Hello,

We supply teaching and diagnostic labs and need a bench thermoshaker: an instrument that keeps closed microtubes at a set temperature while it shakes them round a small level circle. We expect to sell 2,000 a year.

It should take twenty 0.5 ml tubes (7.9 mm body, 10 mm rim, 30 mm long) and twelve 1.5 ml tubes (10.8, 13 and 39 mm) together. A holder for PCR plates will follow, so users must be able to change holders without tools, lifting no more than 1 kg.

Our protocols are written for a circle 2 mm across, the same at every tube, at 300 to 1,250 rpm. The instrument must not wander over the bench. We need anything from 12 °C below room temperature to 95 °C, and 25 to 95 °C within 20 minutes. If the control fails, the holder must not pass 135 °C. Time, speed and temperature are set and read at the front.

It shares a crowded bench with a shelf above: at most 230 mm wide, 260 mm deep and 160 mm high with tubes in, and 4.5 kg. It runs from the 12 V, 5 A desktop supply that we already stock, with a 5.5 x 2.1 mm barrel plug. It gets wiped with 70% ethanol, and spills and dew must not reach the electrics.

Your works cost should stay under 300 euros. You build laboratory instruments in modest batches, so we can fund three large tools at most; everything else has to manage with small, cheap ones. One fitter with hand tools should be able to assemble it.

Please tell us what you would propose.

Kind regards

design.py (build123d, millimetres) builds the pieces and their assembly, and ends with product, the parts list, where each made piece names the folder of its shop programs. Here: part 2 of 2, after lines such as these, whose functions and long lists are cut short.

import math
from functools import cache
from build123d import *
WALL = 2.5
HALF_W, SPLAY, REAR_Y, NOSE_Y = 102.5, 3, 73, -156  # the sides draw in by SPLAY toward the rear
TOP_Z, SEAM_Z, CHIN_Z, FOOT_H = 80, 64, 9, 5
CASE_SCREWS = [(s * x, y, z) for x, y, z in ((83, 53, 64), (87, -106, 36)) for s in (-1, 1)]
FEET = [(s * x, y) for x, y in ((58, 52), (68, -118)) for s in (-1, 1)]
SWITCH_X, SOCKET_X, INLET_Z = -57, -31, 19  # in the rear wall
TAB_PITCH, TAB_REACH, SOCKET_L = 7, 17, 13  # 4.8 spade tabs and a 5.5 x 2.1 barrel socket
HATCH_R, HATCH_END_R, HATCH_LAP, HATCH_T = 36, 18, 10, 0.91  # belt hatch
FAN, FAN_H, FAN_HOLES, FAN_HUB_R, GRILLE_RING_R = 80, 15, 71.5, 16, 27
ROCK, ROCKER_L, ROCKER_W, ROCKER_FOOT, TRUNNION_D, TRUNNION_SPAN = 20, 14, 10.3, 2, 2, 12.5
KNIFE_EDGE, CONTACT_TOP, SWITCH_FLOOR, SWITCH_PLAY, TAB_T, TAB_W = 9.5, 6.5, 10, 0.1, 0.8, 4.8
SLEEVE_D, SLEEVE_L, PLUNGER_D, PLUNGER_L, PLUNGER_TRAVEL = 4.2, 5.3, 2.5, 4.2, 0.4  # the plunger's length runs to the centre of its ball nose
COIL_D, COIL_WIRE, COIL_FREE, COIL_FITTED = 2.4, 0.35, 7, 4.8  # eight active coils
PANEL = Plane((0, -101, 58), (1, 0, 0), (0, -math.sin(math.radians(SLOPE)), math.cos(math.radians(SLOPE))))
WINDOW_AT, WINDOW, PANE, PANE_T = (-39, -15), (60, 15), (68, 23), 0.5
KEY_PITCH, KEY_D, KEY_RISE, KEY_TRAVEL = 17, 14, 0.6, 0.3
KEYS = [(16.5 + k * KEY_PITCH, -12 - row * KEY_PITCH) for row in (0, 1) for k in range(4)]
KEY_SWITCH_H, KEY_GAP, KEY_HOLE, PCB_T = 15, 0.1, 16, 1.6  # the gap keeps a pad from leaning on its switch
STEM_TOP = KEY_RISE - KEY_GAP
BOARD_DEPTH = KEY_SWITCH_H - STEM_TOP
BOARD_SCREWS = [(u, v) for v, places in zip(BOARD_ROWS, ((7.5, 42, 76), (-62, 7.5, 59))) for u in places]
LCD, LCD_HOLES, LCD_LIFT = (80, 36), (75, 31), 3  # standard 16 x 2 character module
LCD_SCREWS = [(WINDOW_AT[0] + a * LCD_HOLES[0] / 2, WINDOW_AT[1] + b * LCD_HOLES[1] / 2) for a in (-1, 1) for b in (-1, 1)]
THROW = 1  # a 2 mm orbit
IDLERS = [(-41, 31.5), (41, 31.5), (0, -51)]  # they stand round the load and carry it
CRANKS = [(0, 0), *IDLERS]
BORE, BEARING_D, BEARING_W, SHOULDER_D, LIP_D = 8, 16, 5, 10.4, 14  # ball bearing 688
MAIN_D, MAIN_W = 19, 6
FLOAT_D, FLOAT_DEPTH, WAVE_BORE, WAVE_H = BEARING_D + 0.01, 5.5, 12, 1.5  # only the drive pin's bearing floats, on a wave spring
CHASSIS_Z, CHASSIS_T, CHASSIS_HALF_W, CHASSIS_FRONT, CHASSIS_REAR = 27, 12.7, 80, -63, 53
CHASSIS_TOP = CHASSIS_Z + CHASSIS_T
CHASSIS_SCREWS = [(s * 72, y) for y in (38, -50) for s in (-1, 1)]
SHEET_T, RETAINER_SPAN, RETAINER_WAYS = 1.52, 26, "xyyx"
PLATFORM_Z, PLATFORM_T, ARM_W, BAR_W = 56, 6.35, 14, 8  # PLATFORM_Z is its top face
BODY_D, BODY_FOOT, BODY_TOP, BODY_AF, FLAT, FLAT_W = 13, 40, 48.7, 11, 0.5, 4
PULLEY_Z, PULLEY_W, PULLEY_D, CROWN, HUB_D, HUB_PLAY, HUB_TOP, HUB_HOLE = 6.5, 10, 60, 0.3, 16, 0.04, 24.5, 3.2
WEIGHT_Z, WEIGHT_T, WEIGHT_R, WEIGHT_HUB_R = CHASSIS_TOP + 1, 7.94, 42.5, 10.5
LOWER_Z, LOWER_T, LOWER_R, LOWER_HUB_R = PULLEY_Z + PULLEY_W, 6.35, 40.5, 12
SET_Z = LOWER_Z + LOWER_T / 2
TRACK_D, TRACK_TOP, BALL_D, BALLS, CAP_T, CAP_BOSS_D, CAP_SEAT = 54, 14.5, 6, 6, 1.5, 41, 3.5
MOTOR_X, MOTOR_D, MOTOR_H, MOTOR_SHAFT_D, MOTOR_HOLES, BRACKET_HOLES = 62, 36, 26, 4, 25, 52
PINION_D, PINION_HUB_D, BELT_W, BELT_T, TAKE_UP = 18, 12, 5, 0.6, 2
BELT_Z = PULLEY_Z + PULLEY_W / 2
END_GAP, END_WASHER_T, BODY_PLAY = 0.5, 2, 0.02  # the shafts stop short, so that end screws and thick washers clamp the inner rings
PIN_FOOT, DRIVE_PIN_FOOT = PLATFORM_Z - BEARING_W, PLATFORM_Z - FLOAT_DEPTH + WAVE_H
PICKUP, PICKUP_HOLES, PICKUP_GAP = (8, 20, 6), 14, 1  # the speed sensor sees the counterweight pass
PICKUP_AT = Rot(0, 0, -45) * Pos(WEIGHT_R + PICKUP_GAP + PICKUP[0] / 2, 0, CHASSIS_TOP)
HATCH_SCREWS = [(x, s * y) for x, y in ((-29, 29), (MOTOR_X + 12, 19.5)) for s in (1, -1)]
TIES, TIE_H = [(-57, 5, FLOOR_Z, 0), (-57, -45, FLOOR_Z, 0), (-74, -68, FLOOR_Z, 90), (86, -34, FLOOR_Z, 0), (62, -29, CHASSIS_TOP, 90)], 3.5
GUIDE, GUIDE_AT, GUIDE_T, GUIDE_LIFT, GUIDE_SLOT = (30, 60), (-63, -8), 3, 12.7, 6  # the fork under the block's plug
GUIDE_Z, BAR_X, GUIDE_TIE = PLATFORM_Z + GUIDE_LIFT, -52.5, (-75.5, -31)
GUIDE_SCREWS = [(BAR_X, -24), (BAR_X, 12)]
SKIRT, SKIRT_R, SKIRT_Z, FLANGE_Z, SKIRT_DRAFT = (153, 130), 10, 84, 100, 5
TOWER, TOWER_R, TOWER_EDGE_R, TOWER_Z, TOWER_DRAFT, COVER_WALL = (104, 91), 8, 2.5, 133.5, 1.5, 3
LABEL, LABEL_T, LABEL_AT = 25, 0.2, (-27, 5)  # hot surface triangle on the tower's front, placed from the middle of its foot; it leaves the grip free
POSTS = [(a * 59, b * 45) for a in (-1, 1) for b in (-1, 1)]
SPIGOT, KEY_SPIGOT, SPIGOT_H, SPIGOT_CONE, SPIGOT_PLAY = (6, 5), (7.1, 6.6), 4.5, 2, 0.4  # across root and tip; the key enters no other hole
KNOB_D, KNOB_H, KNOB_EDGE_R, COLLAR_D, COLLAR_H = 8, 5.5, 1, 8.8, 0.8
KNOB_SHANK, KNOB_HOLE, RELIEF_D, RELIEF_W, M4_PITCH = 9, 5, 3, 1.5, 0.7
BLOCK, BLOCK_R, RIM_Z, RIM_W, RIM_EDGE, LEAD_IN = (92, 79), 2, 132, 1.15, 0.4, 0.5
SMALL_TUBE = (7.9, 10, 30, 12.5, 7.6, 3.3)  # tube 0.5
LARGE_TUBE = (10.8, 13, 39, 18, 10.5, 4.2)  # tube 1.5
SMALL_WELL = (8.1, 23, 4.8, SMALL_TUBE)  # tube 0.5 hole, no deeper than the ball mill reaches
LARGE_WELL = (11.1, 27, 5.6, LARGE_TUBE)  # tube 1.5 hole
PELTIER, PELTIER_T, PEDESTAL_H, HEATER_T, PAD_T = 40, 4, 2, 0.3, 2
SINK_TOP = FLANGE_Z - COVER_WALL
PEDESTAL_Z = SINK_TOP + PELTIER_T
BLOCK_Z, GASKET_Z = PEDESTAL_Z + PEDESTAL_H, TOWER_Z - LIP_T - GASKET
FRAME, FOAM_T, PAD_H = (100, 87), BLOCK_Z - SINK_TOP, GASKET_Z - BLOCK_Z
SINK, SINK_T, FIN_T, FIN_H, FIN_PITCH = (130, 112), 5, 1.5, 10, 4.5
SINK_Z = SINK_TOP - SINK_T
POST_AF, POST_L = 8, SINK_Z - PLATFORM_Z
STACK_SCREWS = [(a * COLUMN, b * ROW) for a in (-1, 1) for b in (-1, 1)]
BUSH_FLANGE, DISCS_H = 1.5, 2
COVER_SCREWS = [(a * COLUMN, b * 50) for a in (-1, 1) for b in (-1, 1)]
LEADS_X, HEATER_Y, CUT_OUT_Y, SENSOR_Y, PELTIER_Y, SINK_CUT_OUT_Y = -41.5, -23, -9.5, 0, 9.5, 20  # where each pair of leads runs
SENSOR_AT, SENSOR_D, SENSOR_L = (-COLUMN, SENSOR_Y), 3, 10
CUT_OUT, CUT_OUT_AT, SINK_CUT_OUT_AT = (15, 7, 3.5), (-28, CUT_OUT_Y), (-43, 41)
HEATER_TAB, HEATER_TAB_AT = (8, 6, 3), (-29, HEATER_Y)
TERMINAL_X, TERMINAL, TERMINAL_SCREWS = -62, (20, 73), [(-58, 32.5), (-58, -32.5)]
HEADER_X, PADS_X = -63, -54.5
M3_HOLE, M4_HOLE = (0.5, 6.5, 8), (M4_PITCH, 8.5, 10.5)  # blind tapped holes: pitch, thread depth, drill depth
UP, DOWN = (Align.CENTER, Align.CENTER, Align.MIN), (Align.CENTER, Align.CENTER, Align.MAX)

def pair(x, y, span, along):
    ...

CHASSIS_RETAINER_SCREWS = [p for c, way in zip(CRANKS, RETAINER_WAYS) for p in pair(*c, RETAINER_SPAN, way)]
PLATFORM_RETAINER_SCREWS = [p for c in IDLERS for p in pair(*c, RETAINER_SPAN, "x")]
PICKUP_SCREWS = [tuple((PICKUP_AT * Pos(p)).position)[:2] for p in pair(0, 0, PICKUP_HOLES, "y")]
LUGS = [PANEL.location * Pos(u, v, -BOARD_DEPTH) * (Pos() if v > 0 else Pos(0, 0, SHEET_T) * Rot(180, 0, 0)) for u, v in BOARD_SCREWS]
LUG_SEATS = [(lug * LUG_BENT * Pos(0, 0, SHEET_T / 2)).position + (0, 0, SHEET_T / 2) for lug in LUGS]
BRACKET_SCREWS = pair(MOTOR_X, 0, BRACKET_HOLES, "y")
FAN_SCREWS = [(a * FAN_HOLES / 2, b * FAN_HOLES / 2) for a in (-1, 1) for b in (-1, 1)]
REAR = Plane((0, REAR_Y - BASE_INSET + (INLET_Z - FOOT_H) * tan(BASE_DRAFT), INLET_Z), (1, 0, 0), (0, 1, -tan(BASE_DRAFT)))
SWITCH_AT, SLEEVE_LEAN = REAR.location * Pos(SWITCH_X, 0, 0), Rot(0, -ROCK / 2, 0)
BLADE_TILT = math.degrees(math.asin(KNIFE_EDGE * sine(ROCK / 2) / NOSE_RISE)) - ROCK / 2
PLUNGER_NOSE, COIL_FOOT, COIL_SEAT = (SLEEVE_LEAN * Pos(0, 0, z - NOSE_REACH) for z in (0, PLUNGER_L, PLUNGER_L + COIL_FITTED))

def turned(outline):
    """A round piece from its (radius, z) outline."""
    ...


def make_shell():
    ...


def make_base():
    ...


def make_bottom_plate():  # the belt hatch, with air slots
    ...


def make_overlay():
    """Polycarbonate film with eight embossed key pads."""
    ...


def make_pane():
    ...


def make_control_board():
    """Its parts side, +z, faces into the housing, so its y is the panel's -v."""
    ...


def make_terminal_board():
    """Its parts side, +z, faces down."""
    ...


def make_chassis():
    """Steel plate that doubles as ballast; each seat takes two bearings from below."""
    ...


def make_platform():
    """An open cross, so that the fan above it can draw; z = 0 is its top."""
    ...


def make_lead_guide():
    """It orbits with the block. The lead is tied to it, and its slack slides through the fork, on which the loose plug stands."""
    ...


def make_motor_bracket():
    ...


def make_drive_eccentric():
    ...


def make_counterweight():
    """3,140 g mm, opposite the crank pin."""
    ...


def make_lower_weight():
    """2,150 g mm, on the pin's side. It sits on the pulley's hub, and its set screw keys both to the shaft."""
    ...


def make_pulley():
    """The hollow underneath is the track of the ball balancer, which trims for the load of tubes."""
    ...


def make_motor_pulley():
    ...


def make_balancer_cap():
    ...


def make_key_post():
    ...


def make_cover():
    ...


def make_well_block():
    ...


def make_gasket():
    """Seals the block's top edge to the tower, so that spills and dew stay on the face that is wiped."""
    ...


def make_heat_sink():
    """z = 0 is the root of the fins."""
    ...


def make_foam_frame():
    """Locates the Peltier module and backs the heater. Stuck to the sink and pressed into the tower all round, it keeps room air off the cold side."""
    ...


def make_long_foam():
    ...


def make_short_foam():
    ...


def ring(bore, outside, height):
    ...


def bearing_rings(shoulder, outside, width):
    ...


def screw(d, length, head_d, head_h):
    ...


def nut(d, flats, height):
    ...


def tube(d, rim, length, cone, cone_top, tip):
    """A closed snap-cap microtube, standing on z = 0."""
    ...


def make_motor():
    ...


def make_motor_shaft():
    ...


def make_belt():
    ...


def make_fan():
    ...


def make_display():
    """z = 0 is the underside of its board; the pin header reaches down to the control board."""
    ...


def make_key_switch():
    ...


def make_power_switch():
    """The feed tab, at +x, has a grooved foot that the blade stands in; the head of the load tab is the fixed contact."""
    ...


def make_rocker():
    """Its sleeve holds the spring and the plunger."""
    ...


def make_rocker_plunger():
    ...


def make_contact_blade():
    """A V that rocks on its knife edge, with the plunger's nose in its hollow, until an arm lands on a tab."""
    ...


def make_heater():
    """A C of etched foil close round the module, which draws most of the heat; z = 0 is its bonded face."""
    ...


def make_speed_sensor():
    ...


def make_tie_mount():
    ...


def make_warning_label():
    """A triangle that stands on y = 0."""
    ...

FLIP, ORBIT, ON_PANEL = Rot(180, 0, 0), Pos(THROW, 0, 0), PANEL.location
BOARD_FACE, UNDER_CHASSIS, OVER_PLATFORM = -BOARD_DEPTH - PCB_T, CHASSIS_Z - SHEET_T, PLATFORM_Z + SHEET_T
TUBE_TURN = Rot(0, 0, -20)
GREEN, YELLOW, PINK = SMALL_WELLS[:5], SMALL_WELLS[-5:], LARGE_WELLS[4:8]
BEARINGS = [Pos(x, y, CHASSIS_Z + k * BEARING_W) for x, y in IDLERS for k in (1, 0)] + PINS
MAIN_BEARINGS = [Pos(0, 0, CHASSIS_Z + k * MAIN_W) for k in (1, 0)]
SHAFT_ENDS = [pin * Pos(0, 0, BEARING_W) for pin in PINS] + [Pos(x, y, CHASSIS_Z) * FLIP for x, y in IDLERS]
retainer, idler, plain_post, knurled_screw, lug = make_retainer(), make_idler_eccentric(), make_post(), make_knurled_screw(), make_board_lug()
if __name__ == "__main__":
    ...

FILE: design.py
    long_foam, short_foam, key_switch, tie_mount = make_long_foam(), make_short_foam(), make_key_switch(), make_tie_mount()
    small_tube, large_tube = tube(*SMALL_TUBE), tube(*LARGE_TUBE)
    inner_ring, outer_ring = bearing_rings(10.6, BEARING_D, BEARING_W)
    main_inner_ring, main_outer_ring = bearing_rings(11.5, MAIN_D, MAIN_W)
    guide_spacer, guide_screw, m3x12, discs = ring(3.2, 7, GUIDE_LIFT), screw(3, 25, 5.7, 1.65), screw(3, 12, 5.7, 1.65), ring(3.2, 7, DISCS_H)
    m3_washer, end_washer, spacer = ring(3.2, 7, 0.5), ring(4.2, 10, END_WASHER_T), ring(2.7, 4.5, LCD_LIFT)
    m3x6, m4x8, m4x12, lcd_screw = screw(3, 6, 5.7, 1.65), screw(4, 8, 7.6, 2.2), screw(4, 12, 7.6, 2.2), screw(2.5, 10, 5, 2.1)
    case_screw, lug_screw, short_screw = screw(3.5, 13, 6.6, 2.9), screw(2.9, 9.5, 5.5, 2.4), screw(2.9, 6.5, 5.5, 2.4)
    stack_screw, set_screw, cut_out = screw(3, 20, 5.5, 3), Cylinder(1.5, 4, align=DOWN), Box(*CUT_OUT, align=DOWN)
    fan_screw = turned([(0, -12), (2.5, -12), (2.5, -1.1), (3.4, -0.2), (0, -0.2)])
    lcd_nut = nut(2.5, 5, 2)
    bush = turned([(1.6, -BUSH_FLANGE), (3.5, -BUSH_FLANGE), (3.5, 0), (2.4, 0), (2.4, 4.5), (1.6, 4.5)])
    foot = turned([(0, 0), (0, -FOOT_H), (4, -FOOT_H), (7, -FOOT_H / 2), (8, 0)])  # as it stands under load
    socket = turned([(0, -SOCKET_L), (3.25, -SOCKET_L), (3.25, -8), (4, -8), (4, 0), (5, 0), (5, 2), (2.85, 2), (2.85, -7), (1, -7), (1, 0), (0, 0)])
    key_stem, ball = Cylinder(1.75, KEY_SWITCH_H - 1.5, align=DOWN), Sphere(BALL_D / 2)
    pad_z, stack_z = BLOCK_Z + PAD_H / 2, SINK_Z - BUSH_FLANGE - DISCS_H

    assembly = Compound(children=[
        Location() * make_shell(),  # Shell-1
        Location() * make_base(),  # Base-1
        *[Pos(x, y, z - WALL) * FLIP * case_screw for x, y, z in CASE_SCREWS],  # Case screw
        *[Pos(x, y, FOOT_H) * foot for x, y in FEET],  # Foot
        Pos(0, 0, FOOT_H - HATCH_T) * make_bottom_plate(),  # Bottom plate-1
        *[Pos(x, y, FOOT_H - HATCH_T) * FLIP * short_screw for x, y in HATCH_SCREWS],  # Plate screw
        SWITCH_AT * make_power_switch(),  # Power switch-1
        SWITCH_AT * make_rocker(),  # Rocker-1
        SWITCH_AT * COIL_FOOT * ring(COIL_D - 2 * COIL_WIRE, COIL_D, COIL_FITTED),  # Rocker spring-1
        SWITCH_AT * PLUNGER_NOSE * make_rocker_plunger(),  # Rocker plunger-1
        SWITCH_AT * Pos(0, 0, -KNIFE_EDGE) * Rot(0, BLADE_TILT, 0) * make_contact_blade(),  # Contact blade-1
        REAR.location * Pos(SOCKET_X, 0, 0) * socket,  # Power socket-1
        REAR.location * Pos(SOCKET_X, 0, -WALL - 4) * nut(8, 13, 4),  # Socket nut-1
        *[Pos(x, y, z) * Rot(0, 0, heading) * tie_mount for x, y, z, heading in TIES],  # Tie mount
        Pos(0, 0, TOP_Z - WALL) * make_fan(),  # Fan-1
        *[Pos(x, y, TOP_Z) * fan_screw for x, y in FAN_SCREWS],  # Fan screw
        ON_PANEL * make_overlay(),  # Overlay-1
        ON_PANEL * Pos(*WINDOW_AT, -PANE_T) * make_pane(),  # Pane-1
        ON_PANEL * Pos(0, 0, -BOARD_DEPTH) * FLIP * make_control_board(),  # Control board-1
        *[ON_PANEL * Pos(u, v, BOARD_FACE) * FLIP * short_screw for u, v in BOARD_SCREWS],  # Board screw
        *[place * lug for place in LUGS],  # Board lug
        *[Pos(x, y, z - SHEET_T) * FLIP * lug_screw for x, y, z in LUG_SEATS],  # Lug screw
        *[ON_PANEL * Pos(u, v, -BOARD_DEPTH) * key_switch for u, v in KEYS],  # Key switch
        *[ON_PANEL * Pos(u, v, STEM_TOP) * key_stem for u, v in KEYS],  # Key stem
        ON_PANEL * Pos(*WINDOW_AT, LCD_LIFT - BOARD_DEPTH) * make_display(),  # Display-1
        *[ON_PANEL * Pos(u, v, -BOARD_DEPTH) * spacer for u, v in LCD_SCREWS],  # Display spacer
        *[ON_PANEL * Pos(u, v, LCD_LIFT + PCB_T - BOARD_DEPTH) * lcd_screw for u, v in LCD_SCREWS],  # Display screw
        *[ON_PANEL * Pos(u, v, BOARD_FACE) * FLIP * lcd_nut for u, v in LCD_SCREWS],  # Display nut
        Pos(0, 0, CHASSIS_Z) * make_chassis(),  # Chassis-1
        *[Pos(x, y, CHASSIS_Z - WALL) * FLIP * m4x12 for x, y in CHASSIS_SCREWS],  # Chassis screw
        *[place * outer_ring for place in BEARINGS],  # Bearing outer ring
        *[place * inner_ring for place in BEARINGS],  # Bearing inner ring
        *[place * main_outer_ring for place in MAIN_BEARINGS],  # Main bearing outer ring
        *[place * main_inner_ring for place in MAIN_BEARINGS],  # Main bearing inner ring
        ORBIT * Pos(0, 0, PLATFORM_Z - FLOAT_DEPTH) * ring(WAVE_BORE, BEARING_D - 0.1, WAVE_H),  # Wave spring-1
        *[Pos(x, y, UNDER_CHASSIS) * Rot(0, 0, 90 * (way == "y")) * retainer for (x, y), way in zip(CRANKS, RETAINER_WAYS)],  # Retainer
        *[ORBIT * Pos(x, y, PLATFORM_Z) * retainer for x, y in IDLERS],  # Retainer
        *[Pos(x, y, UNDER_CHASSIS) * FLIP * m3x6 for x, y in CHASSIS_RETAINER_SCREWS],  # Retainer screw
        *[ORBIT * Pos(x, y, OVER_PLATFORM) * m3x6 for x, y in PLATFORM_RETAINER_SCREWS],  # Retainer screw
        Location() * make_drive_eccentric(),  # Drive eccentric-1
        *[Pos(x, y, 0) * idler for x, y in IDLERS],  # Idler eccentric
        *[end * end_washer for end in SHAFT_ENDS],  # End washer
        *[end * Pos(0, 0, END_WASHER_T) * m4x8 for end in SHAFT_ENDS],  # End screw
        Pos(0, 0, WEIGHT_Z) * make_counterweight(),  # Counterweight-1
        Pos(0, 0, LOWER_Z) * Rot(0, 0, 180) * make_lower_weight(),  # Lower weight-1
        Rot(0, 0, 180) * make_pulley(),  # Pulley-1
        *[Rot(0, 0, k * 360 / BALLS) * Pos((TRACK_D - BALL_D) / 2 - 0.2, 0, PULLEY_Z + CAP_T + BALL_D / 2) * ball for k in range(BALLS)],  # Balancer ball
        Pos(0, 0, PULLEY_Z) * make_balancer_cap(),  # Balancer cap-1
        Pos(0, 0, PULLEY_Z + CAP_SEAT) * FLIP * m4x12,  # Cap screw-1
        Pos(FLAT - BORE / 2 - 8, 0, SET_Z) * Rot(0, -90, 0) * Cylinder(1.5, 8, align=DOWN),  # Long set screw-1
        Pos(BODY_D / 2 - FLAT + 4, 0, WEIGHT_Z + WEIGHT_T / 2) * Rot(0, 90, 0) * set_screw,  # Set screw-1
        Pos(MOTOR_X + MOTOR_SHAFT_D / 2 - FLAT + 4, 0, SET_Z) * Rot(0, 90, 0) * set_screw,  # Set screw-2
        PICKUP_AT * make_speed_sensor(),  # Speed sensor-1
        *[Pos(x, y, CHASSIS_TOP + PICKUP[2]) * m3x12 for x, y in PICKUP_SCREWS],  # Sensor screw
        Pos(MOTOR_X, 0, CHASSIS_Z) * make_motor(),  # Motor-1
        Pos(MOTOR_X, 0, CHASSIS_Z) * make_motor_shaft(),  # Motor shaft-1
        Pos(MOTOR_X, 0, UNDER_CHASSIS) * make_motor_bracket(),  # Motor bracket-1
        *[Pos(x, y, UNDER_CHASSIS) * FLIP * m3x6 for x, y in pair(MOTOR_X, 0, MOTOR_HOLES, "y")],  # Motor screw
        *[Pos(x, y, UNDER_CHASSIS) * FLIP * m3x6 for x, y in BRACKET_SCREWS],  # Bracket screw
        Pos(MOTOR_X, 0, 0) * make_motor_pulley(),  # Motor pulley-1
        Pos(0, 0, BELT_Z) * make_belt(),  # Belt-1
        ORBIT * Pos(0, 0, PLATFORM_Z) * make_platform(),  # Platform-1
        ORBIT * Pos(0, 0, GUIDE_Z) * make_lead_guide(),  # Lead guide-1
        *[ORBIT * Pos(x, y, PLATFORM_Z) * guide_spacer for x, y in GUIDE_SCREWS],  # Guide spacer
        *[ORBIT * Pos(x, y, GUIDE_Z + GUIDE_T) * guide_screw for x, y in GUIDE_SCREWS],  # Guide screw
        *[ORBIT * Pos(x, y, PLATFORM_Z) * plain_post for x, y in POSTS[:3]],  # Post
        ORBIT * Pos(*POSTS[3], PLATFORM_Z) * make_key_post(),  # Key post-1
        *[ORBIT * Pos(x, y, PLATFORM_Z - PLATFORM_T) * FLIP * m4x12 for x, y in POSTS],  # Post screw
        ORBIT * make_cover(),  # Cover-1
        ORBIT * Pos(0, -TOWER[1] / 2, FLANGE_Z) * Rot(90 - TOWER_DRAFT, 0, 0) * Pos(*LABEL_AT, 0) * make_warning_label(),  # Warning label-1
        *[ORBIT * Pos(x, y, SINK_Z) * FLIP * m3_washer for x, y in COVER_SCREWS],  # Cover washer
        *[ORBIT * Pos(x, y, SINK_Z - 0.5) * FLIP * short_screw for x, y in COVER_SCREWS],  # Cover screw
        *[ORBIT * Pos(x, y, FLANGE_Z) * knurled_screw for x, y in POSTS],  # Knurled screw
        ORBIT * make_well_block(),  # Well block-1
        ORBIT * Pos(0, 0, GASKET_Z) * make_gasket(),  # Gasket-1
        *[ORBIT * Rot(0, 0, a) * Pos(0, -BLOCK[1] / 2, pad_z) * Rot(90, 0, 0) * long_foam for a in (0, 180)],  # Long foam
        *[ORBIT * Rot(0, 0, a) * Pos(0, -BLOCK[0] / 2, pad_z) * Rot(90, 0, 0) * short_foam for a in (90, 270)],  # Short foam
        ORBIT * Pos(0, 0, SINK_TOP) * make_foam_frame(),  # Foam frame-1
        ORBIT * Pos(0, 0, BLOCK_Z) * make_heater(),  # Heater-1
        ORBIT * Pos(0, 0, SINK_TOP) * Box(PELTIER, PELTIER, PELTIER_T, align=UP),  # Peltier module-1
        ORBIT * Pos(*SENSOR_AT, BLOCK_Z) * Cylinder(SENSOR_D / 2, SENSOR_L, align=UP),  # Temperature sensor-1
        ORBIT * Pos(*CUT_OUT_AT, BLOCK_Z) * cut_out,  # Thermal cut-out-1
        ORBIT * Pos(*SINK_CUT_OUT_AT, SINK_Z) * Rot(0, 0, 90) * cut_out,  # Sink cut-out-1
        ORBIT * Pos(0, 0, SINK_Z) * make_heat_sink(),  # Heat sink-1
        *[ORBIT * Pos(x, y, SINK_Z) * bush for x, y in STACK_SCREWS],  # Insulating bush
        *[ORBIT * Pos(x, y, stack_z) * discs for x, y in STACK_SCREWS],  # Spring washer
        *[ORBIT * Pos(x, y, stack_z) * FLIP * stack_screw for x, y in STACK_SCREWS],  # Stack screw
        ORBIT * Pos(0, 0, SINK_Z) * FLIP * make_terminal_board(),  # Terminal board-1
        *[ORBIT * Pos(x, y, SINK_Z - PCB_T) * FLIP * m3x6 for x, y in TERMINAL_SCREWS],  # Terminal screw
        *[ORBIT * Pos(x, y, RIM_Z - SMALL_WELL[1]) * TUBE_TURN * small_tube for x, y in GREEN],  # Green tube
        *[ORBIT * Pos(x, y, RIM_Z - SMALL_WELL[1]) * TUBE_TURN * small_tube for x, y in YELLOW],  # Yellow tube
        *[ORBIT * Pos(x, y, RIM_Z - LARGE_WELL[1]) * TUBE_TURN * large_tube for x, y in PINK],  # Pink tube
    ])

    def copies(name, *numbers):
        """copies("Post", 4) is Post-1 to Post-4; copies("Post", 2, 3) is Post-2 to Post-3."""
        return [f"{name}-{k}" for k in range(numbers[0] if len(numbers) > 1 else 1, numbers[-1] + 1)]

    def made(folder, material, finish, **more):
        return {"folder": folder, "material": material, "finish": finish, **more}

    def bought(name, finish, material, grams, **more):
        return {"bought": name, "finish": finish, "material": material, "grams": grams, **more}

    def thread(male, d, pitch, start, end):
        return {"male": male, "d": d, "pitch": pitch, "from": start, "to": end}

    def put(what, way=(0, 0, 1), travel=30):
        return {"put": [what] if isinstance(what, str) else what, "from": way, "travel": travel}

    def bearing(k, name="Bearing"):
        return [f"{name} {part} ring-{k}" for part in ("outer", "inner")]

    def hinge(name, on, moves, x, y):
        return {"name": name, "type": "hinge", "on": on, "moves": moves, "at": [x, y, CHASSIS_Z], "axis": [0, 0, 1]}

    def shaft_end(k):
        return [f"End washer-{k}", f"End screw-{k}"]

    def tie(k, bundle_d):
        x, y, z, heading = TIES[k - 1]
        return {"tie": f"Tie mount-{k}", "at": [x, y, z + TIE_H + bundle_d / 2], "along": tuple(Vector(FORWARD).rotate(Axis.Z, heading))}

    def plug(ref):
        return {"board": "Control board-1", "ref": ref}

    def in_rear(x, depth):
        return tuple(REAR.from_local_coords((x, 0, -depth)))

    def straight(start, end, wires):
        """Wires from pin to like pin; each is (net, size and colour, amps)."""
        return [[net, f"{start}.{k}", f"{end}.{k}", size, amps] for k, (net, size, amps) in enumerate(wires, 1)]

    def lead_ends(unit, ref, x, y, z, out, row):
        """A unit's two leads rise to the terminal board from below, so that they make a drip loop."""
        return {"unit": {"on": f"{unit}-1", "by": "lead", "at": [x + THROW, y, z], "out": out, "row": row, "pitch": 1.5},
                "pads": {"board": "Terminal board-1", "ref": ref, "out": BELOW}}

    def leads(unit, ref, x, y, z, out, length, wires):
        """The leads of a unit on the cold side: they leave it by a hole in the sink, which is sealed with silicone."""
        return {"name": f"{unit} leads", "after": "Terminal screw-1", "ends": lead_ends(unit, ref, x, y, z, out, [0, 1, 0]),
                "holds": {"seal": {"by": "glue", "on": "Heat sink-1", "at": [LEADS_X + THROW, y, SINK_Z + SINK_T / 2], "along": BELOW}},
                "runs": [["unit", length, "seal", 25, ((LEADS_X + PADS_X) / 2 + THROW, y, SINK_Z - 8), "pads"]], "wires": straight("unit", "pads", wires)}

    LEFT, FORWARD = (-1, 0, 0), (0, -1, 0)
    GREY, BELOW, OUTWARD, INWARD = "#d9dcdb plastic", (0, 0, -1), tuple(PANEL.z_dir), tuple(-PANEL.z_dir)
    MOTOR = "brushless DC motor 12 V 6 W 5000 rpm, 36 x 26, with driver and tacho output"
    KEY, SWITCH = "tactile switch 6 x 6 x 15, 1.6 N", f"rocker switch 21 x 15, snap-in, 10 A, 4 N, with coil spring of 2.2 N/mm, free length {COIL_FREE}"
    NOSE_AT, SPRING_FROM, SPRING_TO = (tuple((SWITCH_AT * place).position) for place in (PLUNGER_NOSE, COIL_FOOT, COIL_SEAT))
    UNSCREWED, LIFT = 360 * 9, 50
    POST_THREAD = [thread(False, 4, M4_PITCH, [0, 0, POST_L + SPIGOT_H], [0, 0, POST_L + SPIGOT_H - M4_HOLE[1]])]
    LOOSENED = {f"screw {k}": UNSCREWED for k in range(1, 5)}

    product = {
        "name": "Heating and cooling thermoshaker for microtubes",
        "yearly": 2000,
        "pieces": {
            "Shell": made("shell", "ABS", GREY),
            "Base": made("base", "ABS", GREY),
            "Cover": made("cover", "PC", GREY),
            "Overlay": made("overlay", "PC", "#4f8df0 plastic", flexible=True),
            "Pane": made("pane", "PC", "clear"),
            "Lead guide": made("lead_guide", "acetal (POM)", "black plastic"),
            "Board lug": made("board_lug", "galvanised steel DX51D", "zinc steel"),
            "Bottom plate": made("bottom_plate", "galvanised steel DX51D", "zinc steel"),
            "Control board": made("control_board", "FR4", "green plastic"),
            "Terminal board": made("terminal_board", "FR4", "green plastic"),
            "Chassis": made("chassis", "mild steel S235", "zinc steel"),
            "Platform": made("platform", "aluminium 6061-T6", "aluminium"),
            "Retainer": made("retainer", "galvanised steel DX51D", "zinc steel"),
            "Motor bracket": made("motor_bracket", "galvanised steel DX51D", "zinc steel"),
            "Drive eccentric": made("drive_eccentric", "steel C45", "blackened steel"),
            "Idler eccentric": made("idler_eccentric", "steel C45", "blackened steel"),
            "Counterweight": made("counterweight", "mild steel S235", "zinc steel"),
            "Lower weight": made("lower_weight", "mild steel S235", "zinc steel"),
            "Pulley": made("pulley", "aluminium 6061-T6", "aluminium"),
            "Motor pulley": made("motor_pulley", "aluminium 6061-T6", "aluminium"),
            "Balancer cap": made("balancer_cap", "aluminium 6061-T6", "aluminium"),
            "Post": made("post", "free-cutting steel 11SMnPb30", "zinc steel", threads=POST_THREAD),
            "Key post": made("key_post", "free-cutting steel 11SMnPb30", "zinc steel", threads=POST_THREAD),
            "Knurled screw": made("knurled_screw", "free-cutting steel 11SMnPb30", "blackened steel", threads=[thread(True, 4, M4_PITCH, [0, 0, -RELIEF_W], [0, 0, -KNOB_SHANK])]),
            "Well block": made("well_block", "aluminium 6061-T6", "black anodised"),
            "Heat sink": made("heat_sink", "aluminium 6063-T6", "black anodised"),
            "Foam frame": made("foam_frame", "silicone", "dark grey foam"),  # frame, gasket and pads are self-adhesive closed-cell silicone sponge, not solid
            "Gasket": made("gasket", "silicone", "black foam"),
            "Long foam": made("long_foam", "silicone", "dark grey foam"),
            "Short foam": made("short_foam", "silicone", "dark grey foam"),
            "Motor": bought(MOTOR, "steel", "steel", 105, threads=[thread(False, 3, 0.5, [x, y, 0], [x, y, 6]) for x, y in pair(0, 0, MOTOR_HOLES, "y")]),
            "Motor shaft": bought(MOTOR, "steel", "steel", 2.6),
            "Belt": bought("flat rubber belt, 70 Shore A, 117 folded x 5 x 0.6", "black rubber", "rubber", 1),
            "Fan": bought("fan 80 x 80 x 15, 12 V 3 W, 22 l/s, 90 Pa", "black plastic", "PBT-GF30", 65),
            "Fan screw": bought("self-tapping fan screw 5 x 12, countersunk", "zinc steel", "steel", 1.5, threads=[thread(True, 5, -2, [0, 0, -1.1], [0, 0, -12])]),
            "Display": bought("LCD module 16 x 2, 80 x 36, 5 V 0.1 W, backlit, with pin header", "#c3cede plastic", "glass", 32),
            "Key switch": bought(KEY, "black plastic", "PA6", 0.3),
            "Key stem": bought(KEY, "black plastic", "PA6", 0.2),
            "Power switch": bought(SWITCH, "black plastic", "PA6", 4),
            "Rocker": bought(SWITCH, "black plastic", "PA6", 1),
            "Rocker spring": bought(SWITCH, "steel", "spring steel", 0.05),
            "Rocker plunger": bought(SWITCH, "white plastic", "PA6", 0.03),
            "Contact blade": bought(SWITCH, "brass", "brass C260", 0.13),
            "Heater": bought("polyimide foil heater 12 V 50 W, self-adhesive", "#b8741a plastic", "polyimide", 4),
            "Peltier module": bought("Peltier module 40 x 40 x 4, 12 V 40 W, for 150 C, edge sealed", "white ceramic", "alumina", 22),  # thermal paste on both faces
            "Temperature sensor": bought("NTC thermistor probe 10 k, 3 x 10", "steel", "stainless steel 304", 0.5),
            "Thermal cut-out": bought("bimetal thermal cut-out 120 C 8 A, 15 x 7 x 3.5", "steel", "steel", 2),
            "Sink cut-out": bought("bimetal thermal cut-out 75 C 8 A, 15 x 7 x 3.5", "steel", "steel", 2),
            "Speed sensor": bought("Hall gear-tooth sensor 5 V, open collector, 20 x 8 x 6", "black plastic", "PBT-GF30", 2),
            # it presses the platform on the idlers with more than the block's swing lifts off them, so that no bearing crosses its end play
            "Wave spring": bought("wave spring washer for a 16 mm bearing, free height 2.3, 45 N at 1.5", "steel", "spring steel", 0.2),
            "Spring washer": bought("disc spring washers 3.2 x 7 x 0.4, four in series, free height 2.4, 220 N at 2", "blackened steel", "spring steel", 0.4),
            "Insulating bush": bought("shoulder washer M3, 4.8 x 4.5", "black plastic", "PPS-GF40", 0.1),
            "Guide spacer": bought("spacer 3.2 x 7 x 12.7", "aluminium", "aluminium", 1),
            "End washer": bought("hardened washer 4.2 x 10 x 2", "blackened steel", "steel", 1),
            "Display spacer": bought("spacer 2.7 x 4.5 x 3", "white plastic", "PA6", 0.1),
            "Foot": bought("self-adhesive damping foot 16 x 6, soft polyurethane, for 15 N", "black rubber", "rubber PU", 1),  # the ball balancer needs soft feet
            "Tie mount": bought("self-adhesive cable tie mount 12 x 12", "white plastic", "PA6", 0.3),
            "Warning label": bought("self-adhesive warning label, hot surface (ISO 7010 W017), triangle 25, polycarbonate film printed behind", "#f5c400 plastic", "PC", 0.1),
            "Green tube": bought("microtube 0.5 ml", "#a9e0b4 plastic", "PP medical", 0.5, prop=True),
            "Yellow tube": bought("microtube 0.5 ml, yellow", "#e8e49a plastic", "PP medical", 0.5, prop=True),
            "Pink tube": bought("microtube 1.5 ml", "#dbb4dc plastic", "PP medical", 1, prop=True),
            "Balancer ball": {"bought": "BALL 6", "rattles": True},
            **{name: {"bought": f"{size} with locking patch"} for size, names in {
                "ISO7380 M3x6": ["Retainer screw", "Motor screw", "Bracket screw", "Terminal screw"], "ISO7380 M4x8": ["End screw"],
                "ISO7380 M4x12": ["Chassis screw", "Post screw", "Cap screw"], "ISO4762 M3x20": ["Stack screw"], "ISO4026 M3x4": ["Set screw"],
                "ISO4026 M3x8": ["Long set screw"], "ISO7380 M3x12": ["Sensor screw"], "ISO7380 M3x25": ["Guide screw"],
                "ISO7045 M2.5x10": ["Display screw"]}.items() for name in names},
            **{name: {"bought": size} for size, names in {
                "BEARING 688 C3": ["Bearing outer ring", "Bearing inner ring"], "BEARING 698 C3": ["Main bearing outer ring", "Main bearing inner ring"],
                "JACK 5.5x2.1": ["Power socket"], "TAPPING 3.5x13": ["Case screw"], "TAPPING 2.9x9.5": ["Lug screw"],
                "TAPPING 2.9x6.5": ["Board screw", "Plate screw", "Cover screw"], "ISO4032 M2.5": ["Display nut"],
                "ISO4035 M8x1": ["Socket nut"], "ISO7089 M3": ["Cover washer"]}.items() for name in names},
        },
        "bodies": {
            "frame": ["Base-1"],
            "crank": ["Drive eccentric-1", *copies("Main bearing inner ring", 2), "Bearing inner ring-7", *shaft_end(1), "Counterweight-1", "Set screw-1",
                      "Lower weight-1", "Long set screw-1", "Pulley-1", "Balancer cap-1", "Cap screw-1", *copies("Balancer ball", BALLS)],
            **{f"idler {k}": [f"Idler eccentric-{k}", *[f"Bearing inner ring-{n}" for n in (2 * k - 1, 2 * k, 7 + k)], *shaft_end(1 + k), *shaft_end(4 + k)] for k in (1, 2, 3)},
            "rotor": ["Motor shaft-1", "Motor pulley-1", "Set screw-2"],
            "platform": ["Platform-1", *copies("Post", 3), "Key post-1", *copies("Post screw", 4), "Wave spring-1", *copies("Bearing outer ring", 7, 10),
                         *copies("Retainer", 5, 7), *copies("Retainer screw", 9, 14), "Lead guide-1", *copies("Guide spacer", 2), *copies("Guide screw", 2)],
            "block": ["Heat sink-1", "Well block-1", "Cover-1", "Warning label-1", "Gasket-1", "Heater-1", "Peltier module-1", "Temperature sensor-1", "Thermal cut-out-1", "Sink cut-out-1",
                      "Foam frame-1", "Terminal board-1", *[c for name in ("Long foam", "Short foam", "Terminal screw") for c in copies(name, 2)],
                      *[c for name in ("Insulating bush", "Spring washer", "Stack screw", "Cover washer", "Cover screw") for c in copies(name, 4)],
                      *copies("Green tube", 2, 5), *copies("Yellow tube", 5), *copies("Pink tube", 2, 4)],
            **{f"screw {k}": [f"Knurled screw-{k}"] for k in range(1, 5)},
            **{f"key {k}": [f"Key stem-{k}"] for k in range(1, 9)},
            "rocker": ["Rocker-1", "Rocker spring-1"], "plunger": ["Rocker plunger-1"], "blade": ["Contact blade-1"],
            "small tube": ["Green tube-1"], "large tube": ["Pink tube-1"],
        },
        "joins": [
            *[[c, "Base-1", "glue"] for c in copies("Foot", 4) + copies("Tie mount", 4)], ["Tie mount-5", "Chassis-1", "glue"],
            ["Power switch-1", "Base-1", "snap"], ["Overlay-1", "Shell-1", "glue"], ["Pane-1", "Overlay-1", "glue"],
            *[[c, "Control board-1", "solder"] for c in ["Display-1", *copies("Key switch", 8)]],
            *[[c, "Chassis-1", "press"] for c in copies("Main bearing outer ring", 2) + copies("Bearing outer ring", 6)],
            *[[c, "Platform-1", "press"] for c in copies("Bearing outer ring", 8, 10)],
            *[[c, "Well block-1", "glue"] for c in ["Heater-1", "Temperature sensor-1", "Thermal cut-out-1", "Gasket-1", *copies("Long foam", 2), *copies("Short foam", 2)]],
            ["Foam frame-1", "Heat sink-1", "glue"], ["Sink cut-out-1", "Heat sink-1", "glue"], ["Warning label-1", "Cover-1", "glue"],
            *[[c, "Well block-1", "rests"] for c in copies("Green tube", 2, 5) + copies("Yellow tube", 5) + copies("Pink tube", 2, 4)],
        ],
        "joints": [
            hinge("shake", "frame", "crank", 0, 0), hinge("orbit", "crank", "platform", THROW, 0), hinge("motor", "frame", "rotor", MOTOR_X, 0),
            *[hinge(f"idler {k}", "frame", f"idler {k}", *p) for k, p in enumerate(IDLERS, 1)],
            *[{"name": f"screw {k}", "type": "screw", "on": "platform", "moves": f"screw {k}", "at": [x + THROW, y, FLANGE_Z], "axis": [0, 0, 1],
               "pitch": M4_PITCH, "range": [0, UNSCREWED], "comes_out": True} for k, (x, y) in enumerate(POSTS, 1)],
            # the block is lifted this far on its lead, then unplugged and taken away
            {"name": "block", "type": "slide", "on": "platform", "moves": "block", "at": [THROW, 0, SINK_Z], "axis": [0, 0, 1], "range": [0, LIFT], "after": LOOSENED,
             "comes_out": True, "holds_by": "hand"},
            *[{"name": name, "type": "slide", "on": "block", "moves": name, "at": [x + THROW, y, RIM_Z], "axis": [0, 0, 1], "range": [0, sizes[1] + 3], "loose": True}
              for name, (x, y), sizes in (("small tube", GREEN[0], SMALL_WELL), ("large tube", PINK[0], LARGE_WELL))],
            # the dome inside the bought switch holds its stem up and returns it, and the pad over it bends along
            *[{"name": f"key {k}", "type": "slide", "on": "frame", "moves": f"key {k}", "at": tuple(PANEL.from_local_coords((u, v, 0))), "axis": INWARD,
               "range": [0, KEY_TRAVEL], "holds_by": [f"Key stem-{k}", f"Key switch-{k}"]} for k, (u, v) in enumerate(KEYS, 1)],
            {"name": "power", "type": "hinge", "on": "frame", "moves": "rocker", "at": in_rear(SWITCH_X, 0), "axis": tuple(REAR.y_dir),
             "range": [0, ROCK], "holds_by": ["Rocker plunger-1", "Contact blade-1"]},
            {"name": "plunger", "type": "slide", "on": "rocker", "moves": "plunger", "at": SPRING_FROM, "axis": tuple(Plane(SWITCH_AT * SLEEVE_LEAN).z_dir),
             "range": [0, PLUNGER_TRAVEL]},
            {"name": "blade", "type": "hinge", "on": "frame", "moves": "blade", "at": in_rear(SWITCH_X, KNIFE_EDGE), "axis": tuple(-REAR.y_dir), "range": [0, 2 * BLADE_TILT]},
        ],
        "stops": [{"joint": "block", "at": 0, "between": ["Heat sink-1", "Post-1"]},
                  *[{"joint": "power", "at": end, "between": ["Contact blade-1", "Power switch-1"]} for end in (0, ROCK)]],
        "springs": [{"copy": "Rocker spring-1", "from": ["plunger", SPRING_FROM], "to": ["rocker", SPRING_TO]}],
        "loops": [*[{"between": ["platform", f"idler {k}"], "at": [x + THROW, y, PIN_FOOT], "axis": [0, 0, 1]} for k, (x, y) in enumerate(IDLERS, 1)],
                  {"between": ["plunger", "blade"], "type": "ball", "at": NOSE_AT, "axis": tuple(REAR.y_dir)}],  # the spring keeps the nose in the blade's hollow
        "couples": [{"follows": "shake", "drive": "motor", "between": ["Pulley-1", "Motor pulley-1"], "belt": "Belt-1"}],

        "order": [
            {"group": "motor", "steps": [
                put(["Motor-1", "Motor shaft-1"]), put("Motor bracket-1", BELOW), put(copies("Motor screw", 2), BELOW),
                put("Motor pulley-1", BELOW), put("Set screw-2", (1, 0, 0))]},
            {"group": "platform", "steps": [
                put("Platform-1"), *[put(bearing(k)) for k in (8, 9, 10)], put(copies("Retainer", 5, 7)), put(copies("Retainer screw", 9, 14)),
                put([*copies("Post", 3), "Key post-1"]), put(copies("Post screw", 4), BELOW), put(copies("Guide spacer", 2)), put("Lead guide-1"), put(copies("Guide screw", 2))]},
            {"group": "pulley", "steps": [put("Pulley-1"), put("Lower weight-1")]},
            {"group": "drive", "steps": [
                put("Chassis-1"), *[put(bearing(k, "Main bearing"), BELOW) for k in (1, 2)], *[put(bearing(k), BELOW) for k in range(1, 7)],
                put(copies("Retainer", 4), BELOW), put(copies("Retainer screw", 8), BELOW),
                put(["Drive eccentric-1", *copies("Idler eccentric", 3)]), put(copies("End washer", 5, 7), BELOW), put(copies("End screw", 5, 7), BELOW),
                put("@pulley", BELOW), put(copies("Balancer ball", BALLS), BELOW), put("Balancer cap-1", BELOW), put("Cap screw-1", BELOW),
                put("Long set screw-1", LEFT), put("Counterweight-1"), put("Set screw-1", (1, 0, 0)),
                put(["Speed sensor-1", "Tie mount-5"]), put(copies("Sensor screw", 2)), put("@motor", BELOW, 50), put(copies("Bracket screw", 2), BELOW),
                {"put": ["Belt-1"], "in_place": "wound"},  # an endless belt, stretched 9% over the pulleys
                put("@platform"), put("Wave spring-1"), put(bearing(7)), put(copies("End washer", 4)), put(copies("End screw", 4))]},
            {"group": "board", "steps": [
                put("Control board-1"), *[put([f"Key switch-{k}", f"Key stem-{k}"], OUTWARD) for k in range(1, 9)], put(copies("Display spacer", 4), OUTWARD),
                put("Display-1", OUTWARD), put(copies("Display screw", 4), OUTWARD), put(copies("Display nut", 4), INWARD)]},
            {"group": "top", "steps": [
                put("Shell-1"), put("Pane-1", OUTWARD), put("Overlay-1", OUTWARD), put(copies("Board lug", 6), BELOW), put(copies("Lug screw", 6), BELOW),
                put("@board", INWARD, 60), put(copies("Board screw", 6), INWARD), put("Fan-1", BELOW), put(copies("Fan screw", 4))]},
            {"group": "wells", "steps": [
                put("Well block-1"), put(["Heater-1", "Temperature sensor-1", "Thermal cut-out-1"], BELOW), put("Gasket-1"),
                put("Long foam-1", (0, -1, 0)), put("Long foam-2", (0, 1, 0)), put("Short foam-1", (1, 0, 0)), put("Short foam-2", (-1, 0, 0))]},
            {"group": "block", "steps": [
                put("Heat sink-1"), put("Sink cut-out-1", BELOW), put("Foam frame-1"), put("Peltier module-1"), put("@wells"), put(copies("Insulating bush", 4), BELOW),
                put(copies("Spring washer", 4), BELOW), put(copies("Stack screw", 4), BELOW), put("Terminal board-1", BELOW), put(copies("Terminal screw", 2), BELOW),
                put("Cover-1", travel=55), put(copies("Cover washer", 4), BELOW), put(copies("Cover screw", 4), BELOW), put("Warning label-1", FORWARD)]},
            put("Base-1"), put(copies("Foot", 4), BELOW), put(copies("Tie mount", 4)),
            put(["Power switch-1", "Rocker-1", "Rocker spring-1", "Rocker plunger-1", "Contact blade-1"], tuple(REAR.z_dir)),
            put("Power socket-1", tuple(REAR.z_dir)), put("Socket nut-1", tuple(-REAR.z_dir), 15),
            put("@drive", travel=70), put(copies("Chassis screw", 4), BELOW, 40), put("@top", travel=90), put(copies("Case screw", 4), BELOW, 80),
            put("Bottom plate-1", BELOW), put(copies("Plate screw", 4), BELOW), put("@block"), put(copies("Knurled screw", 4)),
            put(copies("Green tube", 5) + copies("Yellow tube", 5) + copies("Pink tube", 4), travel=35),
        ],
        "harnesses": [
            {"name": "Power", "after": "Socket nut-1",
             "ends": {"jack": {"on": "Power socket-1", "by": "solder", "at": in_rear(SOCKET_X, SOCKET_L), "out": FORWARD, "row": [1, 0, 0], "pitch": 3.5},
                      "feed": {"on": "Power switch-1", "by": "spade 4.8", "at": in_rear(SWITCH_X + TAB_PITCH / 2, TAB_REACH), "out": FORWARD},
                      "load": {"on": "Power switch-1", "by": "spade 4.8", "at": in_rear(SWITCH_X - TAB_PITCH / 2, TAB_REACH), "out": FORWARD}, "board": plug("J1")},
             "holds": {"rear": tie(1, 3), "front": tie(2, 3)},
             "runs": [["jack", 42, (-43, 32, 20), "feed"], ["jack", 65, (-35, 42, 13), (-51, 26, 12), "rear"], ["load", 36, "rear"],
                      ["rear", 52, "front", 135, (-48, -60, 10), (-15, -62, 10), (-2, -72, 10), (-28, -82, 10), "board"]],
             "wires": [["DC", "jack.1", "feed.1", "AWG20 red", 4.9], ["VIN", "load.1", "board.1", "AWG20 red", 4.9], ["GND", "jack.2", "board.2", "AWG20 black", 4.9]]},
            {"name": "Motor lead", "after": "Chassis screw-1",
             "ends": {"motor": {"on": "Motor-1", "by": "lead", "at": [MOTOR_X + MOTOR_D / 2, 0, CHASSIS_Z + 20], "out": [1, 0, 0], "row": [0, 1, 0], "pitch": 1.2},
                      "sensor": {"on": "Speed sensor-1", "by": "lead", "at": tuple((PICKUP_AT * Pos(PICKUP[0] / 2, 0, PICKUP[2] / 2)).position),
                                 "out": [1, -1, 0], "row": [1, 1, 0], "pitch": 1.2}, "board": plug("J3")},
             "holds": {"floor": tie(4, 3.2), "chassis": tie(5, 2.1)},
             "runs": [["motor", 66, (89, 0, 38), (87, -10, 17), "floor", 150, (85, -60, 11), (50, -66, 10), (30, -74, 10), (56, -82, 10), "board"],
                      ["sensor", 29, "chassis", 72, (82, -24, 43), (88, -14, 28), "floor"]],
             "wires": [*straight("motor", "board", [("+12V", "AWG26 red", 0.5), ("GND", "AWG26 black", 0.5), ("PWM", "AWG26 blue", 0.01), ("FG", "AWG26 yellow", 0.01)]),
                       ["+5V", "sensor.1", "board.5", "AWG26 orange", 0.01], ["GND", "sensor.2", "board.6", "AWG26 black", 0.01], ["TACHO", "sensor.3", "board.7", "AWG26 green", 0.01]]},
            # the loop from plug to guide orbits as one and pays out at a block change; only the length from guide to floor flexes
            {"name": "Block lead", "after": "Chassis screw-1",
             "ends": {"block": {"board": "Terminal board-1", "ref": "J1"}, "board": plug("J2")},
             "holds": {"guide": {"tie": "Lead guide-1", "at": [GUIDE_TIE[0] + THROW, GUIDE_TIE[1], GUIDE_Z - 2.25], "along": FORWARD}, "floor": tie(3, 4.5)},
             "runs": [["block", 100, (-62, 2, 55), (-66, 0, 37), (-72, -14, 40), (-74, -18, 60), "guide", 88, (-82, -45, 58), (-87, -54, 34), (-86, -64, 17),
                       "floor", 125, (-45, -68, 14), (-24, -74, 15), (-45, -79, 15), (-60, -84, 11), "board"]],
             "wires": straight("block", "board", [("HEAT", "AWG22 silicone white", 4.2), ("+12V", "AWG22 silicone red", 4.2), ("COOL", "AWG22 silicone blue", 3.3),
                                                  ("NTC", "AWG22 silicone yellow", 0.01), ("GND", "AWG22 silicone black", 0.01)])},
            {"name": "Fan lead", "after": "Fan screw-1",
             "ends": {"fan": {"on": "Fan-1", "by": "lead", "at": [18, -FAN / 2, TOP_Z - 8], "out": FORWARD, "row": [1, 0, 0], "pitch": 1.2}, "board": plug("J4")},
             "runs": [["fan", 51, "board"]], "wires": straight("fan", "board", [("+12V", "AWG26 red", 0.25), ("FAN", "AWG26 black", 0.25)])},
            leads("Heater", "J2", HEATER_TAB_AT[0] - HEATER_TAB[0] / 2, HEATER_Y, BLOCK_Z - 2, LEFT, 13, [("HEAT", "AWG22 PTFE white", 4.2), ("LINK", "AWG22 PTFE white", 4.2)]),
            leads("Thermal cut-out", "J3", CUT_OUT_AT[0] - CUT_OUT[0] / 2, CUT_OUT_Y, BLOCK_Z - 2, LEFT, 11, [("LINK", "AWG22 PTFE yellow", 4.2), ("+12V", "AWG22 PTFE yellow", 4.2)]),
            leads("Peltier module", "J4", -PELTIER / 2, PELTIER_Y, PEDESTAL_Z - 2, LEFT, 26, [("COOL", "AWG22 PTFE black", 3.3), ("FEED", "AWG22 PTFE red", 3.3)]),
            leads("Temperature sensor", "J5", *SENSOR_AT, BLOCK_Z, BELOW, 20, [("NTC", "AWG26 PTFE blue", 0.01), ("GND", "AWG26 PTFE blue", 0.01)]),
            {"name": "Sink cut-out leads", "after": "Terminal screw-1",
             "ends": lead_ends("Sink cut-out", "J6", SINK_CUT_OUT_AT[0], SINK_CUT_OUT_AT[1] - CUT_OUT[0] / 2, SINK_Z - 2, FORWARD, [1, 0, 0]), "runs": [["unit", 26, "pads"]],
             "wires": straight("unit", "pads", [("FEED", "AWG22 PTFE orange", 3.3), ("LINK", "AWG22 PTFE orange", 3.3)])},
        ],
        "spec": {
            "size": [2 * HALF_W, REAR_Y - NOSE_Y, None], "grams": 3700, "volts": 12, "watts": 60, "rpm": 1400, "range_c": [4, 100], "hot": {"Heater-1": 110},
            "mates": [["Well block-1", "tube 1.5 hole"], ["Well block-1", "tube 0.5 hole"]], "wetted": ["Green tube-1", "Pink tube-1"], "meets": ["water", "ethanol"],
            "work": [{"drive": "motor", "by": "motor", "out": "shake", "travel": round(360 * (PINION_D + BELT_T) / (PULLEY_D + BELT_T)), "newtons": 20, "rated": 11}],
            "acts": [
                {"act": "switch on", "joint": "power", "from": 0, "to": ROCK, "grip": "Rocker-1", "at": in_rear(SWITCH_X + 6, -5), "hold": "Base-1",
                 "by": ["Rocker spring-1", ["Rocker plunger-1", "Contact blade-1"]], "curve": [[0, 3.9], [5, 2], [10, 0.6], [15, -0.7], [ROCK, -1.9]], "source": "worked"},
                {"act": "tube into hole", "joint": "large tube", "from": 30, "to": 0, "grip": "Pink tube-1", "at": [PINK[0][0] + THROW, PINK[0][1], RIM_Z + 9],
                 "hold": "Well block-1", "by": [["Pink tube-1", "Well block-1"]], "curve": [[30, -0.01], [0, -0.01]], "source": "worked"},
                # the finger first bends the overlay's pad by KEY_GAP, then pushes the stem through it
                {"act": "key press", "joint": "key 4", "from": 0, "to": KEY_TRAVEL, "grip": "Key stem-4", "at": tuple(PANEL.from_local_coords((*KEYS[3], STEM_TOP))),
                 "hold": "Base-1", "by": ["snap dome of the bought switch", "overlay film"], "curve": [[0, 0.6], [0.18, 3.2], [0.25, 2.8], [KEY_TRAVEL, 3.6]], "source": "worked"},
                {"act": "tube from hole", "joint": "small tube", "from": 0, "to": 26, "grip": "Green tube-1", "at": [GREEN[0][0] + THROW, GREEN[0][1], RIM_Z + 6],
                 "hold": "Well block-1", "by": [["Green tube-1", "Well block-1"]], "curve": [[0, 0.01], [26, 0.01]], "source": "worked"},
                {"act": "undo a block screw", "joint": "screw 1", "from": 0, "to": UNSCREWED, "grip": "Knurled screw-1", "at": [POSTS[0][0] + THROW, POSTS[0][1], FLANGE_Z + KNOB_H - 1.5],
                 "hold": "Base-1", "by": [["Knurled screw-1", "Cover-1"]], "curve": [[0, 100], [20, 5], [UNSCREWED, 3]], "source": "worked"},
                {"act": "lift", "joint": "block", "from": 0, "to": LIFT, "grip": "Cover-1", "at": [THROW, -TOWER[1] / 2, BLOCK_Z + 15], "hold": "Base-1",
                 "by": ["weight"], "curve": [[0, 8.3], [LIFT, 8.3]], "source": "worked"},
            ],
        },
        "show": [
            {"move": {"power": ROCK}, "seconds": 0.2}, {"move": {"large tube": 30}, "seconds": 0.6}, {"move": {"large tube": 0}, "seconds": 0.6},
            {"move": {"key 4": KEY_TRAVEL}, "seconds": 0.2}, {"move": {"key 4": 0}, "seconds": 0.2},
            {"move": {"motor": -360 * 40}, "seconds": 4.2, "steady": True},
        ],
    }
